Hello,

We equip lake-management contractors. Their crews now treat ponds with herbicide from a rowing boat, close to the chemical. We want a radio-controlled spray boat that one person steers from the bank. We expect to take 40 a year.

It must carry 45 L of mix, work in 150 mm of fresh water among weed, and turn on the spot. A steady pull of 60 N should get it through weed. It should spray a swath of at least 2.2 m in the open and about half that along banks, and empty a tank at full width within ten minutes. No more than half a litre may stay behind that the pump can't reach. Crews stock caps and tips for 11/16-16 nozzle bodies, so please keep that thread. Some sites will want a larger tank later, so whatever carries the tank must bear 750 N.

One charge should last five hours of ordinary work. If the radio signal is lost, everything must stop. A person standing at the boat must be able to cut all power by hand.

It travels empty on our flatbed trailer, inside 2.3 m long, 1.55 m wide and 1.2 m high. Two people carry it to the water, so 65 kg empty is the limit. Allow for 3 g jolts on farm tracks, for running aground with a full tank, and for a hand resting on either end of the spray gear with 50 N. It lives outdoors in sun, rain and herbicide.

We can pay about US$7,000 each. We understand that you have a general metal and plastics shop, with casting, machining, printing, sheet work, moulding, welding, coating and electronics in house or at suppliers nearby.

Regards,
Purchasing

The designer's answer:

## What the ponds ask for

The boat weighs 56.7 kg empty and 101.7 kg with 45 L. Four cases size the structure:

- **Hand on the boom.** 50 N acts 1,059 mm off the centreline. The two boom arms are 392 mm apart, so the nearer takes 50 × (1,059 + 196) / 392 = 160 N.
- **Trailer.** 3 g, tank empty.
- **Grounding.** A full tank, 467 N, pushes forward at 1 g.
- **Larger tank.** 750 N on the cradle.

## Moving through 150 mm of weedy water

| Option | At the brief's limits | Verdict |
|---|---|---|
| Screw propellers | Must fit within 150 mm of water and still clear the bottom; weed wraps the shafts | Out |
| Air propeller, 0.6 m | 60 N needs √(60³ / (2 × 1.2 × 0.283)) = 564 W, even ideally | Out: about an hour on 640 Wh |
| Two side paddle wheels | 256 W at rated current; 60 N needs faster wheels or larger blades than drawn | Chosen |
| One wide hull | Draws less, but needs a much larger mould and puts the tank on deck | Out |
| Two floats | One small mould; the tank hangs low between them | Chosen |

Separate wheel drives steer without a rudder, which would do nothing at standstill.

Each float is 1,880 × 324 mm. Its share is 51 L over a plain outline of about 0.53 m², or 96 mm. The raised stern, fluted sides and 8 mm skids bring the draught to an estimated 125 mm. The keel rises aft to move buoyancy forward, under the tank.

## Wheels and drives

A wheel is 520 mm across, with its axis 290 mm above the skids, so it clears the ground by 30 mm. It dips about 95 mm and keeps two or three of its ten blades wet. At 10 N m rated torque and 212 mm to the middle of the wet blade, the torque allows 2 × 10 / 0.212 = 94 N, but the water gives less. At 40 rpm that point moves at 0.89 m/s. With a drag coefficient of 1.2, even six fully wet blades of 139 × 94 mm push only 6 × ½ × 1,000 × 1.2 × 0.0131 × 0.89² = 37 N at standstill. For 60 N the wheels must turn at 51 rpm or more, or get larger blades, and the average power must be worked out again.

Each drive is a bought 12 V worm gearmotor, 52:1 and 40 rpm. The current limit holds it to 15 N m. The gearbox locates the shaft. Outboard, a polymer spherical bearing runs wet, tilts, and lets the shaft slide. Its plate is held by M6 screws through 10 mm holes in the outer rail and is tightened last, so weld scatter doesn't strain the shaft. The wheel's middle is 150 mm outside this bearing. At 3 g, about 5 kg gives 22 N m, or 29 MPa in the 19.9 mm journal.

## A frame from one tube

The welded frame uses about 10.9 m of 25.4 mm square 6061 tube with 3.2 mm wall: 8.3 kg. Steel of the same section would weigh 24 kg and break the 65 kg limit. Steel with 1.6 mm wall, 13 kg, would fit, but uses up over half of the margin and needs galvanising.

The rails run aft past the last float bearers and carry the boom's brackets. If one rail takes the 160 N alone, it sees 160 × 0.78 = 125 N m at the bearer weld: 67 MPa, where welded 6061 yields at roughly 105. The first nut hole sees more, about 80 MPa, but in unwelded metal, which yields at about 240. On the trailer, about 15 kg hangs 0.4 m behind the bearers. At 3 g that is 88 N m per rail, or 47 MPa. At rest it adds 16 MPa to the hand's 67.

## Emptying the tank

A stock 45 L tank saves a mould. It lies on two cradle tubes between the floats, locked by one knob. The pump draws from a sump at the aft end, where liquid runs as the emptying boat settles by the stern. Below the outlet bore lie 87 × 54 × 13 mm, or 0.06 L.

Four tips at 1.6 L/min take 6.4 L/min from an 8.3 L/min pump, so 45 L lasts 7 minutes.

## A boom wider than the trailer

The outer nozzles stand about 2.07 m apart and 300 mm above the water. A fixed boom wouldn't fit 1.55 m. Wings folded straight aft would make the boat about 2.6 m long. Folded forward, they'd need a latch. These fold up through 130°, past centre, where their own weight holds them on a nylon stop. That is enough at the bank but not on the trailer: they lean 37° past upright, so a sideways jolt of about tan 37° = 0.75 g throws one open, out past the trailer's side, where it could hit someone. So for the road a webbing strap with a cam buckle ties both folded wings together, just below the outer nozzle clamps, which keep it from slipping off the tips. The loop takes about 0.6 m of its 1 m; while spraying, the strap stays wound in one layer round the tube between the boom's brackets. A wing thrown outwards is held by the other, which leans on its stop. At 3 g sideways a wing of about 0.7 kg, centred 0.35 m from its pivot, pulls the strap 0.565 m from the pivot with 0.7 × 9.81 × 0.35 × (3 × cos 37° − sin 37°) / (0.565 × cos 37°) = 10 N, which is little for webbing. Before release, the strap must have held the wings shut at 3 g. Opened, each rests on the centre bar's end. A valve on each wing shuts its outer nozzle for work along banks.

## Pieces and processes at 40 boats a year

| Pieces | Material | Process | What it asks of the shape |
|---|---|---|---|
| Floats | HDPE | Rotomoulded | Draft, round corners, even 4 mm wall; one mould for both sides |
| Frame and boom tubes | 6061-T6 | Sawn, drilled; some milled | One section, mostly square ends |
| Motor plates | 6061-T6 | Laser cut, tapped | Flat outline |
| Bearing plates, corner keys | 6061-T6 | Milled | Two sides |
| Retainers, hinge cheeks, pump plate | 5052-H32 | Laser cut; pump plate bent | Flat, or one bend |
| Nozzle clamps | 304 | Laser cut, bent | Open bends |
| Hubs | 6061-T6 | Turned, drilled, anodised | Round |
| Wheel shafts | 303 | Turned, milled | Steps from 22 mm bar |
| Discs, blades, covers | HDPE sheet | Routed | Flat; blades tabbed and hot-air welded to the discs, covers screwed |
| Controller board | FR4 | Etched, placed | Flat, 1.6 mm thick |

Blow-moulding tools for 80 floats a year wouldn't pay back, and welded metal floats would need long watertight seams.

Gearmotors, pump, tank, battery, boxes, bearings, valves and nozzle fittings are bought.

## Power, cables and hoses

A 12.8 V, 50 Ah battery holds 640 Wh: 5.6 hours at the expected average of 115 W. Wheels and pump at full rating draw 26 A. A 50 A fuse and a red stop switch feed the board, and each wheel and the pump has its own fuse. The receiver has a failsafe, and the controller must stop all motors when the signal goes; its firmware isn't in the model yet.

A 13 mm hose feeds the pump, and 10 mm EPDM hose the nozzles. Slack loops cross the wing hinges.

## Assembly and service

1. Weld the frame, set the rivet nuts, and bolt on the floats. Their bolts pass through moulded sleeves outside the air chamber.
2. Build each drive on the bench, bolt it in, and tighten its bearing plate last.
3. Slide on the welded wheels and fit their cross bolts.
4. Add boom, pump, battery and controls.
5. Drop in the tank, fit hoses and cables, and wind the wing strap round its tube.

A wheel comes off with one end screw and one cross bolt. The tank lifts out after its knob and hose coupling are undone.

## Check against the brief

| Target | Verdict |
|---|---|
| 45 L | Met: the stock tank holds 45 L |
| 150 mm of water | To be tested; estimated draught 125 mm |
| Turn on the spot; 60 N pull | Turning to be tested; pull missed by estimate, 37 N at 40 rpm: needs faster wheels or larger blades |
| Swath 2.2 m, and half | To be tested; outer nozzles 2.07 m apart, inner 0.72 m |
| Empty in 10 min | Met by rated flow: 7 min |
| 0.5 L left at most | To be tested; 0.06 L below the outlet, plus film |
| 11/16-16 thread | Met |
| 750 N on the cradle | Met: at worst about 39 of 105 MPa, in the cradle rails, with all of it on the front tank tube |
| Five hours | To be tested; 5.6 h at the expected 115 W average, only 1.9 h at full rating |
| Signal loss, hand cut-off | Hand cut-off provided, firmware for signal loss to be written; both to be tested |
| 2.3 × 1.55 × 1.2 m | Met: about 2.05 × 1.39 × 1.04 m, folded |
| 65 kg | Met: 56.7 kg |
| 50 N on the boom | Met: 83 MPa at the weld, own weight included, of about 105 |
| 3 g jolts | Frame (47 of 105 MPa) and shafts (29 of about 200) met for single jolts, weld fatigue to be worked out; floats, wheels and the strapped wings to be tested; without the strap, a folded wing opens at about 0.75 g |
| Grounding, full tank | Tank post met: 31 of 105 MPa; floats to be tested |
| Sun, rain, herbicide | To be tested; UV-stabilised boxes, EPDM spray hoses, FKM valve seals; the floats' UV grade and the sealing of gearmotors and pump motor are still to be specified |
| US$7,000 | Not costed; served by the shared float mould, single tube section, stock tank and bought drives |

I accept these trade-offs, except the second, which stays open:

- Empty, the boat floats an estimated 4.5° stern down.
- With the largest tank full, the bows stand only about 73 mm above the water, the boat needs more than 150 mm of depth, and the cradle just gets wet. Either the buyer confirms deeper water at those sites, or the floats must grow.
- The drain tap alone leaves about 8 L; the sump coupling drains nearly all the rest.
- The wheels hang clear of the ground, so the boat can't roll on them. On land it slides on its skids.
- Wheel speed is open loop, so the operator corrects the course.

design.py (build123d, millimetres) builds the pieces and their assembly, and ends with product, the parts list, where each made piece names the folder of its shop programs. Its other words: bodies: what moves as one, the first standing still; joins: how the copies of a body hold; joints: a tree, each at 0 in the pose drawn; holds_by: the pair that keeps a setting, or hand, or load; stops: copies that meet at the end of a range; couples: gears, screws, belts and cables; cables: drawn only; order: each copy with the way it comes from, and how far; show: about six seconds of the product at work; carries: the load of its use; yearly: how many are made in a year; spec: the ratings, loads, sizes and flows of such a product; drives: what moves each axis; tools: tool points with their payload; balances: it walks, flies, swims or balances; unit: two parts of one bought reducer or screw; tolerances: datums, sizes and fits that matter, by piece. Part 1 of 3:

FILE: design.py
"""Radio-controlled paddle-wheel spray catamaran. +x is aft, +y is starboard, the wheel axis is x = 0."""

import functools
import math

from build123d import *


PORT, STARBOARD = SIDES = (-1, 1)
ON_BASE = (Align.CENTER, Align.CENTER, Align.MIN)
UNDER = (Align.CENTER, Align.CENTER, Align.MAX)

# Floats
DECK_Z = 245
FLOAT_X, FLOAT_Y = -120, 349
FLOAT_L, FLOAT_W = 1880, 324
FLOAT_WALL, KEEL_R = 4, 8
# On land the boat stands and slides on two skids moulded under each float, with its wheels 30 clear of the ground
SKID_H, SKID_R, SKID_ROOT_R, SKID_Y, SKID_FROM, SKID_TO = 8, 30, 8, 40, -790, 360
FLOAT_DEPTH = DECK_Z - SKID_H
RIM_H, RIM_R, RIM_ROOT_R = 28, 7, 4
HULL_INSET, HULL_DRAFT = 11, 1.5
# The keel rises aft, which brings the buoyancy forward under the tank: the boat floats level with 45 L aboard, and draws under 127
RUN_X, RUN_ANGLE, RUN_R = 425, 11.5, 300
EYE_X, EYE_D = 900, 30
NOTCH_X, NOTCH_R = 912, 45
SCALLOP_PITCH, SCALLOP_R, DIMPLE_R = 60, 22, 8
SCALLOP_XS = [way * (first + k * SCALLOP_PITCH) for way in SIDES for first, count in ((30, 4), (365, 7)) for k in range(count)]
FLUTE_R, FLUTE_Y, LIP_R = 16, 154, 16
PANEL_INSET, PANEL_DEPTH, EYE_LAND_R, EYE_BLEND_R = 21, 0.8, 42, 60
LAND_X, LAND_W = 280, 76
PLUG_X, PLUG_Y, PLUG_D = -480, 88, 20
DECK_PADS = (((662, 38), (76, 32)), ((560, 10), (36, 110)))  # blank lands for the moulder's marks
FLOAT_SCREW_Y, FLOAT_BOLT_HOLE, SLEEVE_ROOT_R, POCKET_R = 104, 9, 1.5, 18  # the bolts pass through sleeves moulded in the rim, outside the air chamber; their nuts lie in pockets of the side

# Frame, of 1 inch square tube
TUBE = 25.4
HALF = TUBE / 2
FRAME_WALL = 3.2
FRAME_Z, FRAME_TOP = DECK_Z + HALF, DECK_Z + TUBE
M6_CLEAR, M5_CLEAR, M4_CLEAR, VENT_D = 6.6, 5.5, 4.5, 4
NUT_HOLE, NUT_SINK = 9, 11  # open countersunk M6 rivet nuts
NUT_L, NUT_PLAIN, NUT_BORE, NUT_BULGE_D, NUT_BULGE_H = 14, 6, 7, 12, 1.8  # as set, with 8 of thread beyond the bulge; 17.5 long before, in 22.2 of room
FLOAT_BOLT_CLEAR, DRIVER_HOLE = 9, 9  # the floats grow and shrink under the frame
RAIL_Y, RAIL_FROM, RAIL_TO = 196, -500, 758
OUTER_RAIL_Y, MOTOR_RAIL_Y = 482, 289.3
BEARER_XS = (-420, 144)
DECK_TUBE_XS = (-485, -76)
CROSS_TUBE_X, MAST_X = -46, BEARER_XS[1]
CROSS_TUBE_HOLES, RAIL_HOLES, OUTER_RAIL_HOLES = (-131, -31, 31, 131), (-265, -215, -190, 460, 485), (55, 95)  # spare fixing holes
BATTERY_TUBE_XS = (374, 510)
STERN_TIE_X, STERN_TIE_HOLE = 588, 102
INNER_SPAN, OUTER_SPAN = 2 * RAIL_Y - TUBE, 2 * RAIL_Y + TUBE
BEARER_L, BEARER_Y = OUTER_RAIL_Y - RAIL_Y - TUBE, (OUTER_RAIL_Y + RAIL_Y) / 2
MAST_TOP = 713

# Tank, a stock blow moulding, and its cradle
TANK_X, TANK_Z = -533, 187
TANK_L, TANK_W, TANK_H, TANK_WALL = 530, 312, 298, 3  # holds 45 L
TANK_CORNER_R, TANK_TOP_R, TANK_FOOT_R = 46, 40, 32
NECK_X, NECK_D, NECK_H, NECK_PITCH, MOUTH_D = -5, 160, 22, 4, 144  # under the lid
COLLAR_D, COLLAR_H = 204, 2.5
LID_D, LID_H, LID_TOP, LID_EDGE_R, LID_DISH_D, LID_DISH, LID_BEAD, LID_VENT = 180, 29, 10, 5, 126, 6, 2, 10
TANK_PORT_D, TAP_Z = 21, 59  # G1/2 bulkhead fittings
# The floor is flat, and runs off into a sump at its aft end; the pump draws from there, wholly below the floor, and leaves 0.1 L
SUMP_FROM, SUMP_TO, SUMP_W, SUMP_DEPTH, SUMP_R = 163, 256, 60, 32, 6
OUTLET_Y, OUTLET_Z, COUPLING_L = -88, -10, 34
GASKET_T, GASKET_SET, PORT_FLANGE_D = 2, 1.6, 32  # gaskets, free and squeezed
LEVEL_MARK_Z, TANK_BOSS_Z, BOSS_RING_D = 112, 258, 46
BEARS_X, LUG_X, LUG_Y, LUG = 147, 123, 80, (16, 40, 10)  # the tank lies on two tubes; the aft one stands between the sump and two moulded lugs
INSERT_Z, INSERT_BOSS_D, INSERT_BOSS_H, INSERT_DEPTH = 123, 24, 2, 14  # an M8 insert in the front wall, for the knob that locks the tank in
CRADLE_TOP, CRADLE_Y = TANK_Z, RAIL_Y - TUBE
TANK_POST_X, TANK_POST_TOP = TANK_X - TANK_L / 2 - INSERT_BOSS_H - HALF, TANK_Z + INSERT_Z + 20
CRADLE_XS, HANGER_XS = (TANK_X + BEARS_X, TANK_X - BEARS_X, TANK_POST_X), (-300, -487)

# Paddle wheels
AXLE_Z = 290
WHEEL_D, WHEEL_OUT_Y, WHEEL_W, WHEEL_SHEET = 520, 686, 151, 6
WHEEL_IN_Y = WHEEL_OUT_Y - WHEEL_W
BLADES, BLADE_DEPTH, BLADE_SETBACK = 10, 144, 1
BLADE_PHASE = {PORT: 7, STARBOARD: -6}
TAB_W, TAB_RS, TAB_PLAY, RELIEF_R = 30, (150, 220), 0.4, 2.5
HUB_D, HUB_FLANGE, HUB_BOSS_D, HUB_L, HUB_PIN_Z, HUB_CHAMFER = 84, 10, 36, 38, 26, 0.5
HUB_BORE, HUB_SPIGOT_D, HUB_SPIGOT_L, DISC_BORE = 20, 27.9, 5, 28  # the spigot centres the hub in its disc
HUB_SCREWS, HUB_SCREW_R = 4, 32
HUB_SLEEVE_D, LARGE_WASHER_D = 10, 18  # the hub's screws clamp steel sleeves, which drive the disc by their flanks
COVER_D, COVER_T, COVER_SCREW_R = 190, 3, 54

# Drives
MOTOR_PLATE_Y, MOTOR_PLATE_T, MOTOR_PLATE_W, MOTOR_PLATE_BOLT_X, MOTOR_PLATE_HOLE = MOTOR_RAIL_Y + HALF, 10, 110, 22, 30
BEARING_PLATE_T, BEARING_PLATE_W, BEARING_PLATE_BOLT_X = 15, 76, 25
BEARING_PLATE_Y = OUTER_RAIL_Y - HALF - BEARING_PLATE_T
BEARING_BOLT_CLEAR = 10  # the bearing plate can shift 2 each way, and is tightened where the shaft puts it
PLATE_ABOVE, PLATE_BELOW, PLATE_R = 40, 43, 10
PLATE_BOLT_Z = FRAME_Z - AXLE_Z
# A polymer spherical plain bearing to ISO 12240-1 series E: it runs wet, tilts with the shaft and lets it slide endwise
BEARING_BORE, BEARING_D, BEARING_W, BALL_D, BALL_W = 20, 35, 12, 29, 16
SHOULDER_D, SEAT_CHAMFER, SEAT_PRESS = 31, 0.5, 0.05
SEAT_DEPTH = BEARING_W + 0.2
RETAINER_T, RETAINER_R, RETAINER_EAR_R, RETAINER_SCREW_X = 3, 23, 10, 27  # it shuts the race in against the shoulder, however cold the water
BEARING_Y = BEARING_PLATE_Y + SEAT_DEPTH - BEARING_W / 2
GEARBOX_W, WORM_OFFSET, RATIO = 60, 30, 52
GEARBOX_Y = MOTOR_PLATE_Y + MOTOR_PLATE_T + GEARBOX_W / 2
GEARBOX_SCREWS = [(-32, -8), (32, -8), (-22, 27), (22, 27)]
MOTOR_D, MOTOR_FROM, MOTOR_TO = 70, 52, 180
WORM_HUB_D, WORM_HUB_L = 25, GEARBOX_W + 1
SHAFT_BAR_D, SHAFT_GEAR_D, SHAFT_PLAY, JOURNAL_PLAY, SHAFT_SHORT = 22, 16, 0.04, 0.1, 0.5
SHAFT_Y = GEARBOX_Y - WORM_HUB_L / 2 + SHAFT_SHORT  # its end screw draws the worm wheel's hub against the shoulder
SHAFT_L = WHEEL_OUT_Y - SHAFT_Y
# Ends of the shaft's steps, from its inboard end: gearbox seat and bar; the journal for bearing and hubs follows
SHAFT_STEPS = [y - SHAFT_Y for y in (GEARBOX_Y + WORM_HUB_L / 2, BEARING_PLATE_Y - 8)]
KEY_W, KEY_L, KEYWAY_DEPTH, KEY_AT = 5, 36, 3, GEARBOX_Y - SHAFT_Y  # DIN 6885 A
DRIVE_BOLT_D, DRIVE_BOLT_AT = 6.2, WHEEL_IN_Y + WHEEL_SHEET + HUB_PIN_Z - SHAFT_Y
END_TAP_DEPTH, END_DRILL_DEPTH, CENTRE_D = 15, 19, 7.2
THICK_WASHER_T, WIDE_WASHER_D, WIDE_WASHER_T = 3, 22, 2

# Boom
POST_FROM, FOOT_BOLT_XS, POST_HOLE_Z, POST_BOLT_Z, CORNER_BOLT_X = 683, (725, 748), 332, 415, 703
POST_X = POST_FROM + HALF
FOOT_Z = FRAME_TOP + TUBE + HALF
ARM_TOP, ARM_TO, ARM_MITRE = 478, 960, 35
ARM_FROM = POST_FROM + HALF * math.tan(math.radians(ARM_MITRE))
# Arm and post are bolted to an L-shaped key that fills both; the arm's floor is notched for it
CORNER_KEY_W, CORNER_KEY_ARM, CORNER_KEY_POST, CORNER_KEY_R, CORNER_KEY_LEAD = TUBE - 2 * FRAME_WALL - 0.3, 70, 64, 3.3, 1.5
ARM_NOTCH_TO, ARM_NOTCH_R = POST_X + 16.5, 3.3
BOOM_X, BAR_L = 937, 960
BAR_Z = ARM_TOP + HALF
HINGE_Y, WING_L, HEEL_R, DROOP = 440, 620, 13.5, 3
HINGE_RISE = (HALF + (BAR_L / 2 - HINGE_Y) * math.sin(math.radians(DROOP))) / math.cos(math.radians(DROOP))
HINGE_Z = BAR_Z + HALF + HINGE_RISE
CHEEK_T, CHEEK_BOLT_Y, CHEEK_R, WASHER_T = 5, 12, 13, 1.6
# Each bolt of a hinge lies in a steel sleeve, which takes the bending and is the wing's pivot; it is 0.5 short of the cheeks' faces, so that the nut clamps them
SLEEVE_D, SLEEVE_L, SLEEVE_HOLE, CHEEK_HOLE, SLEEVE_WASHER = 12.7, 38.1, 12.8, 13, (13.1, 22.2)
INNER_NOZZLE_Y, WING_NOZZLE, NOZZLE_AFT = 358, 600, 35
BAR_HOLE, WING_HOLES = 390, (90, 130, 295, 460)  # spare holes, for other nozzle spacings
CLAMP_T, CLAMP_W, CLAMP_R, CLAMP_LIP, CLAMP_SEAT, CLAMP_END = 2.5, 36, 2.5, 13, -8.5, 50
BUTTON_HEADS, CROWN = {4: (7.6, 2.2), 5: (9.5, 2.75), 6: (10.5, 3.3)}, 0.35  # ISO 7380: across and high; the flat top's radius, as a share of the thread
# A wing folds up and past centre, where its weight keeps it on a stop between the cheeks; both tips then stay on their own side of the middle
WING_FOLD, WING_STOP_OUT, WING_STOP_D = 130, 23, 19.05
WING_STOP = Vector(WING_STOP_OUT, HALF + WING_STOP_D / 2).rotate(Axis.Z, WING_FOLD - DROOP)  # (outboard, up) from the pivot; the first is negative, as the stop lies inboard
WING_STRAP_WOUND = 235  # width of 1 m of webbing, wound round a tube in one layer
NOZZLE_THREAD, NOZZLE_HOLE, NOZZLE_BARB_Z = 17.5, 18, 16  # 11/16-16 nozzle thread
HOSE_D, HOSE_BORE, SUCTION_D, SUCTION_BORE = 17, 10, 20, 13
BARB_FROM, BARB_TO, BARB_RIDGE, CLIP_BITE = 14, 32, 0.6, 0.5  # the barbs lie inside the hoses
HOSE_AFT = HALF + HOSE_D / 2 + 0.2
TEE_AT = Vector(BOOM_X + NOZZLE_AFT + 1, -224, ARM_TOP - 10.5)
VALVE_OUT, VALVE_AFT, VALVE_DOWN, VALVE_SLOPE, VALVE_BODY = 190, 26, 42, 48, 4
WING_TIES, BAR_TIE_Y = (262, 398), 45

# Pump
PUMP_AT, PUMP_YAW, PUMP_HEIGHT, PUMP_FOOT_H = (304, -266), 107, 48, 10
PUMP_FEET = [(u, v) for u in (112, 160) for v in (-43, 43)]
PUMP_PORT, STRAINER_AT = 56, 104
PUMP_PLATE_T, PUMP_PLATE_R, PUMP_PLATE_LIP = 3, 4, 20  # under the pump
PUMP_PLATE_XS, PUMP_PLATE_YS, PUMP_PLATE_BOLT_XS = (203, 345), (-208, -86), (216, 326)
PUMP_Z = FRAME_TOP + PUMP_PLATE_T + PUMP_HEIGHT

# Battery and controls
BATTERY_X = sum(BATTERY_TUBE_XS) / 2
BATTERY_BOX_FOOT, BATTERY_BOX_MOUTH, BATTERY_BOX_H, BOX_WALL = (180, 266), (198, 286), 166, 3
BATTERY_SCREW_Y = 114  # the screws bear on the box's floor through large washers
BATTERY_LID, LID_SKIRT, LID_ROOF, BATTERY_LID_Z = (212, 302), 34, 85, 141
LID_LIP, LID_LIP_H = 2.5, 3
BATTERY, TERMINAL_AT, TERMINAL_H, LUG_T, BATTERY_CABLE_Y = (166, 197, 170), (-45, 66), 4, 2, -100
STRAP_W, STRAP_T, STRAP_CHANNEL = 25, 1.5, 8
BOX_X, BOX_Z = MAST_X + HALF, 563
BOX_W, BOX_H, BOX_DEPTH, BOX_LID, BOX_R, BOX_FLANGE, BOX_FLANGE_T = 160, 245, 98, 14, 10, 22, 5
BOX_BOLT_V = BOX_H / 2 + 12
BOX_LID_SCREWS = [(u * (BOX_W / 2 - 8), v * (BOX_H / 2 - 8)) for u in SIDES for v in (-1, 0, 1)]
STOP_AT, STOP_FLANGE_D, METER_AT = (-46, 46), 48, (36, 68)
# The stop switch sits on a gasket; two flats on its M36 shank key it in a double-D hole, and a barrier parts the lugs on its M5 studs
STOP_THREAD, STOP_FLATS, STOP_PLAY, STOP_SHANK, STOP_DEPTH = 36, 33, 0.2, 16, 36
STUD_X, STUD_L, BARRIER_T, BARRIER_H = 10, 11, 2, 15
RECEIVER_AT = (45, -90)
GLAND_SPOTS = {"port": (-48, 50), "pump": (-16, 50), "plus": (16, 70), "minus": (16, 36), "starboard": (48, 50)}  # one for each cable
BOARD_W, BOARD_H, BOARD_T, BOARD_V, BOARD_LIFT = 124, 140, 1.6, 36, 11
BOARD_HOLES = [(u * (BOARD_W / 2 - 5), v * (BOARD_H / 2 - 5)) for u in (-1, 0, 1) for v in SIDES]
SOCKETS = {"plus": (11, -8), "minus": (11, -46), "port": (-41, -44.5), "starboard": (41, -44.5), "pump": (-12, -32), "receiver": (35, 62), "meter": (-46, 62)}  # on the board
VOLTS, PEAK_AMPS, PUMP_AMPS = 12.8, 15, 6  # a wheel's current limit gives 15 N m, which its worm wheel bears with 100 MPa at the teeth's roots
XT60_PITCH, FUSE_PEG_D = 7.2, 2.4
FUSE_PEGS = {"port": (-50, 4.6), "starboard": (32, 4.6)}  # the branch fuses' holders are pegged in the board
MOTOR_PLUG_X, MOTOR_PLUG_TURN, PLUG_PILOT = 114, 35, 2.8

# Tubes: (from, to, holes). A hole is (x, diameter, way): through along "Y" or "Z", a "vent" underneath, in the "top" wall, or there for a rivet "nut".
TUBES = {
    "rail": (RAIL_FROM, RAIL_TO, [(x, NUT_HOLE, "nut") for x in (*PUMP_PLATE_BOLT_XS, STERN_TIE_X)] + [(x * MOTOR_PLATE_BOLT_X, DRIVER_HOLE, "Y") for x in SIDES]
             + [(x, M6_CLEAR, "top") for x in RAIL_HOLES]),
    "outer_rail": (DECK_TUBE_XS[0] - HALF, BEARER_XS[1] + HALF, [(x * BEARING_PLATE_BOLT_X, BEARING_BOLT_CLEAR, "Y") for x in SIDES] + [(x, M6_CLEAR, "top") for x in OUTER_RAIL_HOLES]),
    "motor_rail": (DECK_TUBE_XS[1] + HALF, BEARER_XS[1] - HALF, [(x * MOTOR_PLATE_BOLT_X, M6_CLEAR, "Y") for x in SIDES] + [(MOTOR_PLUG_X, PLUG_PILOT, "top")]),
    "float_bearer": (-BEARER_L / 2, BEARER_L / 2, [(FLOAT_Y - BEARER_Y + y * FLOAT_SCREW_Y, FLOAT_BOLT_CLEAR, "Z") for y in SIDES]),
    "deck_tube": (-BEARER_L / 2, BEARER_L / 2, [(0, VENT_D, "vent")]),
    "cross_tube": (-INNER_SPAN / 2, INNER_SPAN / 2, [(y, M6_CLEAR, "Z") for y in CROSS_TUBE_HOLES]),
    "battery_tube": (-INNER_SPAN / 2, INNER_SPAN / 2, [(0, VENT_D, "vent")] + [(y * BATTERY_SCREW_Y, NUT_HOLE, "nut") for y in SIDES]),
    "cradle_rail": (TANK_POST_X - HALF, HANGER_XS[0] + HALF, []),
    "cradle_tube": (HALF - CRADLE_Y, CRADLE_Y - HALF, [(0, VENT_D, "vent")]),
    "tank_post": (CRADLE_TOP, TANK_POST_TOP, [(CRADLE_TOP + 10, VENT_D, "vent"), (TANK_Z + INSERT_Z, 11, "Z")]),
    "hanger": (CRADLE_TOP, FRAME_TOP, [(CRADLE_TOP + 10, VENT_D, "vent")]),
    "mast": (FRAME_TOP, MAST_TOP, [(FRAME_TOP + 10, VENT_D, "vent")] + [(BOX_Z + v * BOX_BOLT_V, M6_CLEAR, "Z") for v in SIDES]),
    "stern_tie": (-OUTER_SPAN / 2, OUTER_SPAN / 2, [(y * at, M6_CLEAR, "Z") for y in SIDES for at in (STERN_TIE_HOLE, RAIL_Y)]),
    "riser": (POST_FROM, RAIL_TO, [(x, NUT_HOLE, "nut") for x in FOOT_BOLT_XS]),
    "boom_foot": (POST_FROM, RAIL_TO, [(POST_X, VENT_D, "top")] + [(x, M6_CLEAR, "Z") for x in FOOT_BOLT_XS]),
    "boom_post": (FOOT_Z + HALF, ARM_TOP - TUBE, [(z, M6_CLEAR, "Y") for z in (POST_HOLE_Z, POST_BOLT_Z)]),
    "boom_arm": (ARM_FROM, ARM_TO, [(BOOM_X, M6_CLEAR, "Z"), (CORNER_BOLT_X, M6_CLEAR, "Y")]),
    "centre_bar": (-BAR_L / 2, BAR_L / 2, [(y * at, d, way) for y in SIDES for at, d, way in (
        (RAIL_Y, M6_CLEAR, "Z"), (INNER_NOZZLE_Y, M5_CLEAR, "Z"), (BAR_HOLE, M5_CLEAR, "top"), (HINGE_Y - CHEEK_BOLT_Y, SLEEVE_HOLE, "Y"), (HINGE_Y + CHEEK_BOLT_Y, SLEEVE_HOLE, "Y"))]),
    "boom_wing": (-HEEL_R - 1, WING_L, [(0, SLEEVE_HOLE, "Y")] + [(x, M5_CLEAR, "Z") for x in (*WING_HOLES, WING_NOZZLE)]),
}


def seat(origin, z_dir, x_dir=None):
    """A place whose z axis points along z_dir."""
    return Location(Plane(origin=origin, x_dir=x_dir, z_dir=z_dir))


def outboard(side, x, y, z):
    """A place on that side of the boat: its z points outboard, its y up."""
    return seat((x, side * y, z), (0, side, 0), (-side, 0, 0))


def barrel(d, start, end, mode=Mode.ADD):
    """Adds or cuts a cylinder between two points."""
    start, end = Vector(start), Vector(end)
    with Locations(seat(start, end - start)):
        Cylinder(d / 2, (end - start).length, align=ON_BASE, mode=mode)


def hose_barb(bore, start, tip):
    """Adds a shank for a hose of that bore, with the ridge that stretches it."""
    barrel(bore, start, tip)
    with Locations(seat(tip, Vector(start) - Vector(tip))):
        Cone(bore / 2, bore / 2 + BARB_RIDGE, 5, align=ON_BASE)


def turned(points, axis=Axis.Z):
    """A solid of revolution from (radius, z) corners."""
    with BuildPart() as piece:
        with BuildSketch(Plane.XZ):
            Polygon(*points, align=None)
        revolve(axis=axis)
    return piece.part


def ring(bore, d, height, z=0):
    return turned([(bore / 2, z), (d / 2, z), (d / 2, z + height), (bore / 2, z + height)])


# ---------------------------------------------------------------- floats

def deck_panels():
    """The sunk panels of the deck, with their scalloped edge and dimples."""
    edge = FLOAT_W / 2 - PANEL_INSET
    with BuildSketch() as panels:
        SlotOverall(FLOAT_L - 2 * PANEL_INSET, 2 * edge)
        with Locations((-LAND_X, 0), (LAND_X, 0)):
            Rectangle(LAND_W, FLOAT_W, mode=Mode.SUBTRACT)
        with Locations(*[(x, y * edge) for x in SCALLOP_XS for y in SIDES]):
            Circle(SCALLOP_R, mode=Mode.SUBTRACT)
            Circle(DIMPLE_R)
        with Locations((-EYE_X, 0), (EYE_X, 0)):
            Circle(EYE_LAND_R, mode=Mode.SUBTRACT)
        fillet([corner for corner in panels.vertices() if abs(corner.X) > EYE_X and abs(corner.Y) > EYE_D], EYE_BLEND_R)
        for at, size in DECK_PADS:
            with Locations(at):
                RectangleRounded(*size, 3, mode=Mode.SUBTRACT)
    return panels.sketch


FLOAT_BOLT_XS = [x - FLOAT_X for x in BEARER_XS]
FLUTE_XS = [x for x in SCALLOP_XS if x > FLOAT_BOLT_XS[0] and all(abs(x - pocket) > SCALLOP_PITCH for pocket in FLOAT_BOLT_XS)]  # the bows' sides are smooth


def hull_section(wall):
    """The hull's outline under the rim, with its flutes, bolt pockets and end notches."""
    with BuildSketch() as section:
        plain = SlotOverall(FLOAT_L - 2 * (HULL_INSET + wall), FLOAT_W - 2 * (HULL_INSET + wall))
        with BuildSketch(mode=Mode.SUBTRACT):
            with Locations(*[(x, y * FLUTE_Y) for x in FLUTE_XS for y in SIDES]):
                Circle(FLUTE_R + wall)
            with Locations(*[(x, y * FLOAT_W / 2) for x in FLOAT_BOLT_XS for y in SIDES]):
                SlotCenterToCenter(FLOAT_W - 2 * FLOAT_SCREW_Y, 2 * (POCKET_R + wall), rotation=90)
            with PolarLocations(NOTCH_X, 2):
                Circle(NOTCH_R + wall)
        edge, smooth = plain.wire(), [corner.center() for corner in plain.vertices()]
        fillet([corner for corner in section.vertices() if edge.distance_to(corner) < 0.01 and corner.center() not in smooth], LIP_R - wall)
    return section.sketch


def skid(wall):
    """A round-ended bar along x; its underside stands out of the keel."""
    with BuildPart() as bar:
        with BuildSketch(Plane.XY):
            SlotCenterPoint(((SKID_FROM + SKID_TO) / 2, 0), (SKID_TO, 0), 2 * (SKID_R - wall))
            split(bisect_by=Plane.XZ)
        revolve(axis=Axis.X)
    return bar.part


@functools.cache
def float_body(wall=0):
    """The float's outside, deck at z = 0; with a wall, the room inside it, where the melt smooths over the panels."""
    panels, section, runner = deck_panels(), hull_section(wall), skid(wall)
    run = Plane(origin=(RUN_X, 0, -FLOAT_DEPTH)).rotated((0, -RUN_ANGLE, 0))
    with BuildPart() as upturned:
        extrude(section, amount=FLOAT_DEPTH - RIM_H / 2 - wall, taper=HULL_DRAFT)
    with BuildPart() as body:
        add(Pos(0, 0, -RIM_H / 2) * Rot(180, 0, 0) * upturned.part)
        split(bisect_by=run.offset(wall))
        fillet(body.edges().filter_by(Axis.Y).filter_by_position(Axis.X, RUN_X - 1, RUN_X + 1), RUN_R - wall)
        keel = [face for face in body.faces() if face.normal_at().Z < -0.7]
        fillet([edge for face in keel for edge in face.edges() if sum(edge in other.edges() for other in keel) == 1], KEEL_R - wall)
        with Locations(*[(0, y * SKID_Y, SKID_R - DECK_Z) for y in SIDES]):
            add(runner)
        fillet(body.edges(Select.NEW), SKID_ROOT_R + wall)
        with BuildPart() as rim:
            with BuildSketch(Plane.XY.offset(-wall)):
                SlotOverall(FLOAT_L - 2 * wall, FLOAT_W - 2 * wall)
            extrude(amount=2 * wall - RIM_H)
            fillet(rim.edges().group_by(Axis.Z)[0] + rim.edges().group_by(Axis.Z)[-1], RIM_R - wall)
            with Locations((-EYE_X, 0, 0), (EYE_X, 0, 0)):
                Cylinder(EYE_D / 2 + wall, RIM_H, align=UNDER, mode=Mode.SUBTRACT)
            fillet([edge for eye in rim.faces().sort_by(Axis.Z)[0].inner_wires() for edge in eye.edges()], RIM_R - wall)
        fillet(body.edges(Select.NEW).filter_by_position(Axis.Z, wall - RIM_H - 0.1, wall - RIM_H + 0.1), RIM_ROOT_R + wall)
        with Locations(*[(x, y * FLOAT_SCREW_Y) for x in FLOAT_BOLT_XS for y in SIDES]):
            Cylinder(FLOAT_BOLT_HOLE / 2 + wall, RIM_H, align=UNDER, mode=Mode.SUBTRACT)
        if wall:
            split(bisect_by=Plane.XY.offset(-wall - PANEL_DEPTH / 2), keep=Keep.BOTTOM)
            fillet([edge for edge in body.edges().filter_by(GeomType.CIRCLE) if abs(edge.radius - FLOAT_BOLT_HOLE / 2 - wall) < 0.01], SLEEVE_ROOT_R)
        else:
            extrude(panels, amount=-PANEL_DEPTH, mode=Mode.SUBTRACT)
    return body.part


@functools.cache
def float_shell():
    return float_body() - float_body(FLOAT_WALL)


def make_float(side):
    with BuildPart() as piece:
        add(float_shell())
        with Locations((PLUG_X, side * PLUG_Y)):
            Hole(PLUG_D / 2, depth=10)
    return piece.part


def make_port_float():
    return make_float(PORT)


def make_starboard_float():
    return make_float(STARBOARD)


def make_eyelet():
    r = EYE_D / 2
    return turned([(r - 1, -12), (r, -12), (r, 0), (r + 5, 0), (r + 4.5, 1.2), (r - 1, 1.2)])


def make_float_plug():
    with BuildPart() as piece:
        Cylinder(PLUG_D / 2 + 0.5, 10, align=UNDER)  # as its thumb screw has swelled it
        Cone(15, 14, 5, align=ON_BASE)
        Box(24, 5, 14, align=ON_BASE)
    return piece.part


# ---------------------------------------------------------------- tubes

def square_tube(name, mitre=0):
    """A sawn and drilled length of tube along x; a mitre leans its first end's top towards +x."""
    start, end, holes = TUBES[name]
    lean = HALF * math.tan(math.radians(mitre))
    with BuildPart() as piece:
        with BuildSketch(Plane.XZ):
            Polygon((start - lean, -HALF), (end, -HALF), (end, HALF), (start + lean, HALF), align=None)
        extrude(amount=HALF, both=True)
        with BuildSketch(Plane.YZ.offset(end)):
            Rectangle(TUBE - 2 * FRAME_WALL, TUBE - 2 * FRAME_WALL)
        extrude(amount=start - end - TUBE, mode=Mode.SUBTRACT)
        for x, d, way in holes:
            if way == "nut":
                with Locations((x, 0, HALF)):
                    CounterSinkHole(d / 2, NUT_SINK / 2, depth=HALF, counter_sink_angle=90)
            else:
                mouths = {"Y": ((x, -TUBE, 0), (x, TUBE, 0)), "Z": ((x, 0, -TUBE), (x, 0, TUBE)), "vent": ((x, 0, -TUBE), (x, 0, 0)), "top": ((x, 0, TUBE), (x, 0, 0))}
                barrel(d, *mouths[way], Mode.SUBTRACT)
    return piece.part


def make_rail():
    return square_tube("rail")


def make_outer_rail():
    return square_tube("outer_rail")


def make_motor_rail():
    return square_tube("motor_rail")


def make_float_bearer():
    return square_tube("float_bearer")


def make_deck_tube():
    return square_tube("deck_tube")


def make_cross_tube():
    return square_tube("cross_tube")


def make_battery_tube():
    return square_tube("battery_tube")


def make_cradle_tube():
    return square_tube("cradle_tube")


def make_cradle_rail():
    return square_tube("cradle_rail")


def make_tank_post():
    return square_tube("tank_post")


def make_hanger():
    return square_tube("hanger")


def make_mast():
    return square_tube("mast")


def make_stern_tie():
    return square_tube("stern_tie")


def make_riser():
    return square_tube("riser")


def make_boom_foot():
    return square_tube("boom_foot")


def make_boom_post():
    return square_tube("boom_post")


def make_boom_arm():
    with BuildPart() as piece:
        add(square_tube("boom_arm", ARM_MITRE))
        with BuildSketch(Plane.XY.offset(-HALF)):
            with Locations((ARM_NOTCH_TO, 0)):
                RectangleRounded(2 * TUBE, TUBE - 2 * FRAME_WALL, ARM_NOTCH_R, align=(Align.MAX, Align.CENTER))
        extrude(amount=FRAME_WALL, mode=Mode.SUBTRACT)
    return piece.part


CORNER_KEY_HOLES = [(CORNER_BOLT_X - POST_X, 0), (0, POST_BOLT_Z - ARM_TOP + HALF)]


def make_corner_key():
    """Origin where the axes of post and arm cross, x aft and y up; its outer corner is flush with the arm's mitre."""
    half, lean, mitre = CORNER_KEY_W / 2, math.tan(math.radians(ARM_MITRE)), ARM_FROM - POST_X
    with BuildPart() as piece:
        with BuildSketch() as outline:
            Polygon((-half, -CORNER_KEY_POST), (half, -CORNER_KEY_POST), (half, -half), (CORNER_KEY_ARM, -half), (CORNER_KEY_ARM, half),
                    (mitre + half * lean, half), (-half, (-half - mitre) / lean), align=None)
            fillet(outline.vertices().sort_by_distance((half, -half))[0], CORNER_KEY_R)
            chamfer(outline.vertices().group_by(Axis.X)[-1] + outline.vertices().group_by(Axis.Y)[0], CORNER_KEY_LEAD)
            with Locations(*CORNER_KEY_HOLES):
                Circle(M6_CLEAR / 2, mode=Mode.SUBTRACT)
        extrude(amount=half, both=True)
    return piece.part


def make_centre_bar():
    return square_tube("centre_bar")


def make_boom_wing():
    """Origin on the pivot, about which its heel is rounded."""
    with BuildPart() as piece:
        add(square_tube("boom_wing"))
        with BuildSketch(Plane.XZ):
            Rectangle(TUBE, 2 * TUBE, align=(Align.MAX, Align.CENTER))
            Circle(HEEL_R, mode=Mode.SUBTRACT)
        extrude(amount=TUBE, both=True, mode=Mode.SUBTRACT)
    return piece.part


# ---------------------------------------------------------------- tank

def tank_body(wall=0):
    """The tank's outside, standing on z = 0; with a wall, the room inside it."""
    with BuildPart() as body:
        with Locations((0, 0, wall)):
            Box(TANK_L - 2 * wall, TANK_W - 2 * wall, TANK_H - 2 * wall, align=ON_BASE)
        fillet(body.edges().filter_by(Axis.Z), TANK_CORNER_R - wall)
        fillet(body.edges().group_by(Axis.Z)[-1], TANK_TOP_R - wall)
        fillet(body.edges().group_by(Axis.Z)[0], TANK_FOOT_R - wall)
        for x, y, (length, width, depth) in [((SUMP_FROM + SUMP_TO) / 2, OUTLET_Y, (SUMP_TO - SUMP_FROM, SUMP_W, SUMP_DEPTH)), *[(LUG_X, y * LUG_Y, LUG) for y in SIDES]]:
            with BuildPart() as well:
                with Locations((x, y, wall - depth)):
                    Box(length - 2 * wall, width - 2 * wall, depth + TANK_FOOT_R, align=ON_BASE)
                fillet(well.edges(), SUMP_R - wall)
        with Locations((TANK_L / 2 - 20, 0, TANK_BOSS_Z)):  # blank boss for a return line, in its ring
            Sphere(26 - wall, rotation=(0, 90, 0))
        barrel(BOSS_RING_D - 2 * wall, (TANK_L / 2 - 20, 0, TANK_BOSS_Z), (TANK_L / 2 + 1 - wall, 0, TANK_BOSS_Z))
        with Locations((NECK_X, 0, TANK_H - wall)):
            Cylinder((MOUTH_D if wall else NECK_D) / 2, NECK_H + wall, align=ON_BASE)
            if not wall:
                Cone(COLLAR_D / 2, COLLAR_D / 2 - 2 * COLLAR_H, COLLAR_H, align=ON_BASE)
        if not wall:
            with BuildSketch(Plane.YZ.offset(TANK_L / 2)):
                with Locations((0, LEVEL_MARK_Z)):
                    SlotOverall(80, 4)
            extrude(amount=-0.6, mode=Mode.SUBTRACT)
    return body.part


INSERT_FROM, INSERT_TO = [(x - TANK_L / 2 - INSERT_BOSS_H, 0, INSERT_Z) for x in (0, INSERT_DEPTH)]
OUTLET_FACE = (SUMP_TO, OUTLET_Y, OUTLET_Z)


def make_tank():
    """Its neck is moulded on; the brass insert is drawn as one piece with it."""
    outside, room = tank_body(), tank_body(TANK_WALL)
    with BuildPart() as piece:
        add(outside)
        add(room, mode=Mode.SUBTRACT)
        barrel(INSERT_BOSS_D, INSERT_FROM, Vector(INSERT_TO) + (TANK_WALL, 0, 0))
        barrel(8, INSERT_FROM, INSERT_TO, Mode.SUBTRACT)
        for face in ((TANK_L / 2, 0, TAP_Z), OUTLET_FACE):
            barrel(TANK_PORT_D, face, Vector(face) - (10, 0, 0), Mode.SUBTRACT)
    return piece.part


def make_tank_lid():
    """Origin on the face that presses the gasket onto the neck. The valve in its middle lets air in and no liquid out; it is drawn shut."""
    low, floor = LID_TOP - LID_H, LID_TOP - LID_DISH
    with BuildPart() as piece:
        with BuildSketch(Plane.XZ) as section:
            Polygon((0, 0), (NECK_D / 2, 0), (NECK_D / 2, low), (LID_D / 2 + LID_BEAD, low), (LID_D / 2 + LID_BEAD, low + 4), (LID_D / 2, low + 6), (LID_D / 2, LID_TOP),
                    (LID_DISH_D / 2, LID_TOP), (LID_DISH_D / 2 - LID_DISH, floor), (LID_VENT / 2 + 1, floor), (LID_VENT / 2, floor + 4), (0, floor + 4), align=None)
            fillet(section.vertices().group_by(Axis.Y)[-1].sort_by(Axis.X)[-1], LID_EDGE_R)
        revolve(axis=Axis.Z)
    return piece.part


def make_lid_gasket():
    return ring(MOUTH_D, NECK_D, GASKET_T)


def make_tank_knob():
    """Star knob with an M8 stud; origin on the face that bears."""
    with BuildPart() as piece:
        with BuildSketch(Plane.XY.offset(12)):
            Circle(20)
            with PolarLocations(23, 7):
                Circle(6.5, mode=Mode.SUBTRACT)
        extrude(amount=13)
        Cylinder(9, 12, align=ON_BASE)
        Cylinder(4, 35, align=UNDER)
    return piece.part


def make_fitting_gasket():
    return ring(TANK_PORT_D, PORT_FLANGE_D, GASKET_T)


def bulkhead():
    """The G1/2 shank and sealing flange of a tank fitting, along x."""
    barrel(TANK_PORT_D, (-15, 0, 0), (0, 0, 0))
    barrel(PORT_FLANGE_D, (0, 0, 0), (5, 0, 0))


TAP_X = 34


def make_drain_tap():
    with BuildPart() as piece:
        bulkhead()
        barrel(25, (5, 0, 0), (72, 0, 0))
        with Locations((72, 0, 0)):
            Sphere(13)
        barrel(22, (72, 0, 0), (84, 0, -22))
        barrel(30, (TAP_X, 0, -17), (TAP_X, 0, 20))
        barrel(18.1, (TAP_X, 0, -12), (TAP_X, 0, 20), Mode.SUBTRACT)
        barrel(10, (-15, 0, 0), (75, 0, 0), Mode.SUBTRACT)
        barrel(12, (70, 0, 4), (90, 0, -33), Mode.SUBTRACT)
    return piece.part


def make_tap_lever():
    with BuildPart() as piece:
        barrel(18, (0, 0, -12), (0, 0, 24))
        with BuildSketch(Plane.XY.offset(24)):
            SlotOverall(62, 14, rotation=90)
        extrude(amount=9)
        barrel(10, (0, -10, 0), (0, 10, 0), Mode.SUBTRACT)
    return piece.part


def make_tank_coupling():
    tip = COUPLING_L + BARB_TO - BARB_FROM
    with BuildPart() as piece:
        bulkhead()
        barrel(22, (5, 0, 0), (COUPLING_L, 0, 0))
        hose_barb(SUCTION_BORE, (COUPLING_L, 0, 0), (tip, 0, 0))
        barrel(12, (-15, 0, 0), (COUPLING_L - 3, 0, 0), Mode.SUBTRACT)
        barrel(10, (0, 0, 0), (tip, 0, 0), Mode.SUBTRACT)
    return piece.part


# ---------------------------------------------------------------- paddle wheels and their drives

HUB_HOLES, COVER_HOLES = [PolarLocations(radius, HUB_SCREWS, turn).local_locations for radius, turn in ((HUB_SCREW_R, 45), (COVER_SCREW_R, 0))]
WHEEL_HOLES = [(*tuple(place.position)[:2], d) for places, d in ((HUB_HOLES, HUB_SLEEVE_D), (COVER_HOLES, M6_CLEAR)) for place in places]


def make_wheel_cover():
    """The round plate on a wheel's outer face; the wheel slides on until the shaft's end meets it."""
    with BuildPart() as piece:
        with BuildSketch():
            Circle(COVER_D / 2)
            for x, y, d in [(0, 0, M6_CLEAR), *WHEEL_HOLES]:
                with Locations((x, y)):
                    Circle(d / 2, mode=Mode.SUBTRACT)
        extrude(amount=COVER_T)
    return piece.part


def make_wheel_disc():
    with BuildPart() as piece:
        with BuildSketch():
            Circle(WHEEL_D / 2)
            Circle(DISC_BORE / 2, mode=Mode.SUBTRACT)
            for x, y, d in WHEEL_HOLES:
                with Locations((x, y)):
                    Circle(d / 2, mode=Mode.SUBTRACT)
            for radius in TAB_RS:
                with PolarLocations(radius, BLADES, start_angle=90):
                    SlotCenterToCenter(TAB_W, WHEEL_SHEET + TAB_PLAY, mode=Mode.SUBTRACT)
        extrude(amount=WHEEL_SHEET)
    return piece.part


def make_blade():
    """Flat, with x along the wheel's radius from its axis."""
    clear = WHEEL_W - 2 * WHEEL_SHEET
    with BuildPart() as piece:
        with BuildSketch():
            with Locations(((WHEEL_D - BLADE_DEPTH) / 2 - BLADE_SETBACK, 0)):
                Rectangle(BLADE_DEPTH, clear)
            with Locations(*[(r + u * (TAB_W / 2 + RELIEF_R), v * clear / 2) for r in TAB_RS for u in SIDES for v in SIDES]):
                Circle(RELIEF_R, mode=Mode.SUBTRACT)
            with Locations(*[(r, 0) for r in TAB_RS]):
                Rectangle(TAB_W, WHEEL_W)
        extrude(amount=WHEEL_SHEET)
    return piece.part


def make_hub():
    bore, spigot, c = HUB_BORE / 2, HUB_SPIGOT_D / 2, HUB_CHAMFER
    with BuildPart() as piece:
        with BuildSketch(Plane.XZ):
            Polygon((bore + c, -HUB_SPIGOT_L), (spigot - c, -HUB_SPIGOT_L), (spigot, c - HUB_SPIGOT_L), (spigot, 0),
                    (HUB_D / 2 - c, 0), (HUB_D / 2, c), (HUB_D / 2, HUB_FLANGE - c), (HUB_D / 2 - c, HUB_FLANGE), (HUB_BOSS_D / 2, HUB_FLANGE),
                    (HUB_BOSS_D / 2, HUB_L - c), (HUB_BOSS_D / 2 - c, HUB_L), (bore + c, HUB_L), (bore, HUB_L - c), (bore, c - HUB_SPIGOT_L), align=None)
        revolve(axis=Axis.Z)
        with Locations(*HUB_HOLES):
            Cylinder(3, HUB_FLANGE, align=ON_BASE, mode=Mode.SUBTRACT)
        barrel(DRIVE_BOLT_D, (-HUB_D, 0, HUB_PIN_Z), (HUB_D, 0, HUB_PIN_Z), Mode.SUBTRACT)
    return piece.part


def make_hub_sleeve(length):
    return ring(6.4, HUB_SLEEVE_D, length)


SHAFT_DS = (SHAFT_GEAR_D - SHAFT_PLAY, SHAFT_BAR_D, BEARING_BORE - JOURNAL_PLAY)


def make_wheel_shaft():
    """Along z from its inboard end; both ends are tapped M6."""
    with BuildPart() as piece:
        for d, start, end in zip(SHAFT_DS, (0, *SHAFT_STEPS), (*SHAFT_STEPS, SHAFT_L)):
            barrel(d, (0, 0, start), (0, 0, end))
        circles = piece.edges().filter_by(GeomType.CIRCLE).sort_by(Axis.Z)
        chamfer([circles[0], circles[-1]], SEAT_CHAMFER)
        with BuildSketch(Plane.XZ.offset(KEYWAY_DEPTH - SHAFT_GEAR_D / 2)):
            with Locations((0, KEY_AT)):
                SlotOverall(KEY_L, KEY_W, rotation=90)
        extrude(amount=-KEY_W, mode=Mode.SUBTRACT)
        barrel(DRIVE_BOLT_D, (-HUB_D, 0, DRIVE_BOLT_AT), (HUB_D, 0, DRIVE_BOLT_AT), Mode.SUBTRACT)
        for end, way in ((0, 1), (SHAFT_L, -1)):
            barrel(6, (0, 0, end), (0, 0, end + way * END_TAP_DEPTH), Mode.SUBTRACT)
            with Locations(seat((0, 0, end), (0, 0, -way))):
                CounterSinkHole(2.5, CENTRE_D / 2, depth=END_DRILL_DEPTH, counter_sink_angle=60)
    return piece.part


def make_key():
    with BuildPart() as piece:
        with BuildSketch():
            SlotOverall(KEY_L, KEY_W)
        extrude(amount=KEY_W)
    return piece.part


def stand_outline(width):
    """An upright plate about the wheel axis."""
    with BuildSketch() as outline:
        with Locations((0, (PLATE_ABOVE - PLATE_BELOW) / 2)):
            Rectangle(width, PLATE_ABOVE + PLATE_BELOW)
        fillet(outline.vertices().group_by(Axis.Y)[-1], PLATE_R)
        fillet(outline.vertices().group_by(Axis.Y)[0], 3)
    return outline.sketch


def make_motor_plate():
    """It carries the gearbox, and is tapped M6 for the screws through its rail."""
    outline = stand_outline(MOTOR_PLATE_W)
    with BuildPart() as piece:
        extrude(outline, amount=MOTOR_PLATE_T)
        for d, spots in ((MOTOR_PLATE_HOLE, [(0, 0)]), (M5_CLEAR, GEARBOX_SCREWS), (6, [(x * MOTOR_PLATE_BOLT_X, PLATE_BOLT_Z) for x in SIDES])):
            with Locations(*[(x, y, MOTOR_PLATE_T) for x, y in spots]):
                Hole(d / 2)
    return piece.part


RETAINER_HOLES = [(x * RETAINER_SCREW_X, 0) for x in SIDES]
BEARING_PLATE_TAPS = [(x * BEARING_PLATE_BOLT_X, PLATE_BOLT_Z) for x in SIDES] + RETAINER_HOLES


def make_bearing_plate():
    """Its bearing seat is open to +z; it is tapped M6 for the retainer, and for the screws through its rail."""
    outline = stand_outline(BEARING_PLATE_W)
    with BuildPart() as piece:
        extrude(outline, amount=BEARING_PLATE_T)
        with Locations((0, 0, BEARING_PLATE_T)):
            CounterBoreHole(SHOULDER_D / 2, BEARING_D / 2, SEAT_DEPTH)
        chamfer(piece.faces().sort_by(Axis.Z)[-1].inner_wires()[0].edges(), SEAT_CHAMFER)
        with Locations(*[(x, y, BEARING_PLATE_T) for x, y in BEARING_PLATE_TAPS]):
            Hole(3)
    return piece.part


def make_bearing_retainer():
    with BuildPart() as piece:
        with BuildSketch():
            with BuildLine():
                CenterArc((0, 0), RETAINER_R, 0, 360)
                for spot in RETAINER_HOLES:
                    CenterArc(spot, RETAINER_EAR_R, 0, 360)
            make_hull()
            Circle(SHOULDER_D / 2, mode=Mode.SUBTRACT)
            with Locations(*RETAINER_HOLES):
                Circle(M6_CLEAR / 2, mode=Mode.SUBTRACT)
        extrude(amount=RETAINER_T)
    return piece.part


def make_bearing_race():
    with BuildPart() as piece:
        Cylinder((BEARING_D + SEAT_PRESS) / 2, BEARING_W)
        Sphere(BALL_D / 2 + 0.05, mode=Mode.SUBTRACT)
    return piece.part


def make_bearing_ball():
    with BuildPart() as piece:
        Sphere(BALL_D / 2)
        Cylinder(BALL_D, BALL_W, mode=Mode.INTERSECT)
        Cylinder(BEARING_BORE / 2, BALL_D, mode=Mode.SUBTRACT)
    return piece.part


# The gearmotor: origin on the output axis (y)

def make_gearbox_case():
    half, worm = GEARBOX_W / 2, -WORM_OFFSET
    with BuildPart() as piece:
        with BuildSketch(Plane.XZ) as outline:
            Polygon((-52, -41), (86, -41), (86, -10), (52, -4), (36, 38), (-52, 38), align=None)
            fillet(outline.vertices(), 8)
        extrude(amount=half, both=True)
        with BuildSketch(Plane.XZ.offset(-half), Plane.XZ.offset(half - 9)):  # pockets between the foot's ribs
            with Locations((58, -24), (-44, -27)):
                RectangleRounded(11, 20, 3)
            with Locations((34, -29)):
                RectangleRounded(22, 12, 3)
        extrude(amount=9, mode=Mode.SUBTRACT)
        barrel(52, (worm, 0, 30), (worm, 0, 42))
        barrel(7, (75, -half, -28), (75, half, -28), Mode.SUBTRACT)
        barrel(52, (0, -9, 0), (0, 9, 0), Mode.SUBTRACT)
        barrel(37, (0, -half, 0), (0, half, 0), Mode.SUBTRACT)
        barrel(17, (worm, 0, -37), (worm, 0, 42), Mode.SUBTRACT)
        for z in (-36, 35):
            barrel(22, (worm, 0, z), (worm, 0, z + 7), Mode.SUBTRACT)
        for y in SIDES:
            barrel(48, (0, y * half, 0), (0, y * (half - 4), 0), Mode.SUBTRACT)
            for x, z in GEARBOX_SCREWS:
                barrel(5, (x, y * half, z), (x, y * (half - 13), z), Mode.SUBTRACT)
    return piece.part


def make_gearbox_cover():
    return ring(WORM_HUB_D + 1, 48, 4, GEARBOX_W / 2 - 4)


def make_gearbox_seal():
    return turned([(11.7, 19), (14, 19), (14, 23), (17, 23), (17, 19), (18.5, 19), (18.5, 26), (13, 26), (11.7, 22)])


def make_gearbox_bearing():
    return ring(25.1, 37, 7, 10)


def make_worm_wheel():
    with BuildPart() as piece:
        Cylinder(WORM_HUB_D / 2, WORM_HUB_L)
        Cylinder(14.5, 19.8)
        Cylinder(22.5, 15)
        Cylinder(SHAFT_GEAR_D / 2, WORM_HUB_L, mode=Mode.SUBTRACT)
        Box(KEY_W, SHAFT_GEAR_D / 2 + 2.3, WORM_HUB_L, align=(Align.CENTER, Align.MIN, Align.CENTER), mode=Mode.SUBTRACT)
    return piece.part


def make_armature():
    with BuildPart() as piece:
        Cylinder(23, 65, align=ON_BASE)
        with PolarLocations(23, 12):
            Box(8, 2.5, 65, align=ON_BASE, mode=Mode.SUBTRACT)
        slotted = piece.part
    with BuildPart() as piece:
        add(Pos(0, 0, 75) * slotted)
        for d, start, end in ((7.95, -36, 187), (14, -20, 20), (36, 62, 152), (22, 156, 173)):  # shaft, worm, winding, commutator
            barrel(d, (0, 0, start), (0, 0, end))
    return piece.part


def make_armature_bearing():
    return ring(8, 22, 7)


def make_motor_flange():
    return turned([(8, 42), (MOTOR_D / 2 + 1, 42), (MOTOR_D / 2 + 1, MOTOR_FROM), (30, MOTOR_FROM), (30, 47), (8, 47)])


def make_motor_can():
    return ring(MOTOR_D - 6, MOTOR_D, MOTOR_TO - MOTOR_FROM, MOTOR_FROM)


def make_motor_magnet():
    with BuildPart() as piece:
        with BuildSketch(Plane.XZ):
            with Locations((28, 107.5)):
                Rectangle(8, 70)
        revolve(axis=Axis.Z, revolution_arc=130)
    return piece.part


def make_motor_brush():
    with BuildPart() as piece:
        with Locations((11.1, 0, MOTOR_TO)):
            Box(18, 9, 20, align=(Align.MIN, Align.CENTER, Align.MAX))
    return piece.part


def make_motor_cap():
    with BuildPart() as piece:
        barrel(MOTOR_D + 2, (0, 0, MOTOR_TO), (0, 0, MOTOR_TO + 10))
        fillet(piece.edges().sort_by(Axis.Z)[-1], 3)
        barrel(30, (0, 0, MOTOR_TO + 10), (0, 0, MOTOR_TO + 14))
        for x in SIDES:  # heads of the tie bolts
            barrel(8, (x * 26, 0, MOTOR_TO + 10), (x * 26, 0, MOTOR_TO + 13))
        barrel(22, (0, 0, MOTOR_TO), (0, 0, MOTOR_TO + 8), Mode.SUBTRACT)
    return piece.part


def make_motor_plug():
    with BuildPart() as piece:
        Box(48, 22, 13, align=ON_BASE)
        fillet(piece.edges().filter_by(Axis.X), 3)
        with Locations((14, 0)):  # latch
            Box(12, 8, 17, align=ON_BASE)
        Hole(1.9)
    return piece.part

# ---------------------------------------------------------------- boom fittings

def make_hinge_cheek():
    """Origin on the pivot; x points outboard."""
    low = BAR_Z - HINGE_Z
    with BuildPart() as piece:
        with BuildSketch():
            with BuildLine():
                CenterArc((0, 0), CHEEK_R + 1, 0, 360)
                for x in SIDES:
                    CenterArc((x * CHEEK_BOLT_Y, low), CHEEK_R, 0, 360)
                CenterArc(WING_STOP, CHEEK_R - 1, 0, 360)
            make_hull()
            with Locations((0, 0), (-CHEEK_BOLT_Y, low), (CHEEK_BOLT_Y, low), WING_STOP):
                Circle(CHEEK_HOLE / 2, mode=Mode.SUBTRACT)
        extrude(amount=CHEEK_T)
    return piece.part


def make_wing_stop():
    return ring(SLEEVE_WASHER[0], WING_STOP_D, TUBE + 2 * WASHER_T, -HALF - WASHER_T)


def make_wing_strap():
    """It ties the folded wings together on the road; drawn wound round a tube, whose axis is y, with its turns as one."""
    with BuildPart() as piece:
        with BuildSketch(Plane.XZ):
            RectangleRounded(TUBE + 2 * STRAP_T, TUBE + 2 * STRAP_T, STRAP_T)
            Rectangle(TUBE, TUBE, mode=Mode.SUBTRACT)
        extrude(amount=WING_STRAP_WOUND / 2, both=True)
    return piece.part


def make_hinge_sleeve():
    return ring(6.4, SLEEVE_D, SLEEVE_L, -SLEEVE_L / 2)


CLAMP_WEB = HALF + CLAMP_R


def make_nozzle_clamp():
    """A saddle over the boom tube, whose axis is y, with a shelf aft for the nozzle."""
    out, top, low = CLAMP_WEB + CLAMP_T, HALF + CLAMP_T, CLAMP_SEAT - CLAMP_T
    with BuildPart() as piece:
        with BuildSketch(Plane.XZ) as section:
            Polygon((-out, top - CLAMP_LIP), (-CLAMP_WEB, top - CLAMP_LIP), (-CLAMP_WEB, HALF), (CLAMP_WEB, HALF), (CLAMP_WEB, low), (CLAMP_END, low),
                    (CLAMP_END, CLAMP_SEAT), (out, CLAMP_SEAT), (out, top), (-out, top), align=None)
            for corners, radius in (([(-CLAMP_WEB, HALF), (CLAMP_WEB, HALF), (out, CLAMP_SEAT)], CLAMP_R), ([(-out, top), (out, top), (CLAMP_WEB, low)], CLAMP_R + CLAMP_T)):
                fillet([section.vertices().sort_by_distance(corner)[0] for corner in corners], radius)
        extrude(amount=CLAMP_W / 2, both=True)
        fillet(piece.edges().filter_by(Axis.Z).group_by(Axis.X)[-1], 4)
        with Locations((0, 0, top)):
            Hole(M5_CLEAR / 2)
        with Locations((NOZZLE_AFT, 0, top)):
            Hole(NOZZLE_HOLE / 2)
    return piece.part


def nozzle_body(ways):
    """Origin on the clamp's shelf; hose barbs along y."""
    with BuildPart() as piece:
        barrel(NOZZLE_THREAD, (0, 0, -28), (0, 0, 0))
        barrel(23, (0, 0, 0), (0, 0, NOZZLE_BARB_Z + 10))
        for y in ways:
            barrel(15, (0, 0, NOZZLE_BARB_Z), (0, y * BARB_FROM, NOZZLE_BARB_Z))
            hose_barb(HOSE_BORE, (0, 0, NOZZLE_BARB_Z), (0, y * BARB_TO, NOZZLE_BARB_Z))
        for y in ways:
            barrel(7, (0, 0, NOZZLE_BARB_Z), (0, y * BARB_TO, NOZZLE_BARB_Z), Mode.SUBTRACT)
        barrel(11, (0, 0, -28), (0, 0, NOZZLE_BARB_Z + 5), Mode.SUBTRACT)
    return piece.part


def make_nozzle_tee():
    return nozzle_body(SIDES)


def make_nozzle_elbow():
    return nozzle_body([1])


def make_nozzle_screen():
    """50-mesh screen with a check valve, held by its rim under the body."""
    return turned([(3, -30), (7.5, -30), (7.5, -28), (5, -28), (5, -4), (3, -4)])


def make_nozzle_tip():
    with BuildPart() as piece:
        add(turned([(1, -48), (5, -48), (6, -46), (6, -33), (7.5, -33), (7.5, -30), (3, -30), (3, -43), (1, -45)]))
        with Locations((0, 0, -48)):
            Box(14, 2, 4, mode=Mode.SUBTRACT)
    return piece.part


def make_nozzle_cap():
    with BuildPart() as piece:
        with BuildSketch(Plane.XZ):
            Polygon((-19, -11), (19, -11), (19, -24), (11, -36), (-11, -36), (-19, -24), align=None)
        extrude(amount=3, both=True)
        barrel(28, (0, 0, -30), (0, 0, -16))
        barrel(23, (0, 0, -37), (0, 0, -30))
        barrel(26, (0, 0, -16), (0, 0, -11), Mode.SUBTRACT)
        barrel(NOZZLE_THREAD, (0, 0, -33), (0, 0, -11), Mode.SUBTRACT)
        barrel(12.4, (0, 0, -37), (0, 0, -33), Mode.SUBTRACT)
    return piece.part


def make_hose_tee():
    with BuildPart() as piece:
        ways = (Vector(0, 1, 0), Vector(0, -1, 0), Vector(-1, 0, 0))
        for way in ways:
            hose_barb(HOSE_BORE, (0, 0, 0), way * BARB_TO)
        barrel(16, (0, -BARB_FROM, 0), (0, BARB_FROM, 0))
        barrel(14, (0, 0, 0), (-BARB_FROM, 0, 0))
        barrel(7, (0, -BARB_TO, 0), (0, BARB_TO, 0), Mode.SUBTRACT)
        barrel(6.5, (0, 0, 0), (-BARB_TO, 0, 0), Mode.SUBTRACT)
    return piece.part


def make_wing_valve():
    """The flow runs along x, the spindle along z."""
    with BuildPart() as piece:
        for x in SIDES:
            hose_barb(HOSE_BORE, (0, 0, 0), (x * (BARB_TO + VALVE_BODY), 0, 0))
        barrel(23, (-BARB_FROM - VALVE_BODY, 0, 0), (BARB_FROM + VALVE_BODY, 0, 0))
        barrel(19, (0, 0, 0), (0, 0, 15))
        barrel(13.1, (0, 0, -7), (0, 0, 15), Mode.SUBTRACT)
        barrel(7, (-50, 0, 0), (50, 0, 0), Mode.SUBTRACT)
    return piece.part


def make_valve_lever():
    with BuildPart() as piece:
        barrel(13, (0, 0, -7), (0, 0, 17))
        with BuildSketch(Plane.XY.offset(17)):
            SlotOverall(32, 8)
        extrude(amount=7)
        barrel(7, (-10, 0, 0), (10, 0, 0), Mode.SUBTRACT)
    return piece.part


def hose(start, via, end, d=HOSE_D, bore=HOSE_BORE):
    """A hose pushed over two barbs. start and end are (its end, the barb's tip)."""
    (a, b), (e, c) = [[Vector(p) for p in pair] for pair in (start, end)]
    with BuildPart() as piece:
        with BuildLine() as path:
            Line(a, b)
            Spline(b, *via, c, tangents=[b - a, e - c], tangent_scalars=(1, 1))
            Line(c, e)
        with BuildSketch(Plane(origin=a, z_dir=b - a)):
            Circle(d / 2)
            Circle(bore / 2, mode=Mode.SUBTRACT)
        sweep(path=path.wire())
    return piece.part


def barb(place, way, beyond=0):
    """Root and tip of the barb that points that way from a place."""
    return [(place * Pos(Vector(way) * (length + beyond))).position for length in (BARB_FROM, BARB_TO)]


def on_wing(side):
    """The wing's own frame: x out along it from the pivot; aft is -side * y."""
    return Pos(BOOM_X, side * HINGE_Y, HINGE_Z) * Rot(0, 0, 90 * side) * Rot(0, DROOP, 0)


def wing_point(side, out, aft, up):
    return (on_wing(side) * Pos(out, -side * aft, up)).position


CLAMPS = [Pos(BOOM_X, s * INNER_NOZZLE_Y, BAR_Z) for s in SIDES] + [on_wing(s) * Pos(WING_NOZZLE, 0, 0) * Rot(0, 0, -90 * s) for s in SIDES]
NOZZLES = [place * Pos(NOZZLE_AFT, 0, CLAMP_SEAT) for place in CLAMPS]
NOZZLE_BARBS = [place * Pos(0, 0, NOZZLE_BARB_Z) for place in NOZZLES]
VALVES = {s: on_wing(s) * Pos(VALVE_OUT, -s * VALVE_AFT, -VALVE_DOWN) * Rot(0, -VALVE_SLOPE, 0) * Rot(90 * s, 0, 0) for s in SIDES}
PUMP = Pos(*PUMP_AT, PUMP_Z) * Rot(0, 0, PUMP_YAW)
TANK = Pos(TANK_X, 0, TANK_Z)
TAP, OUTLET = TANK * Pos(TANK_L / 2 + GASKET_SET, 0, TAP_Z), TANK * Pos(OUTLET_FACE) * Pos(GASKET_SET, 0, 0)
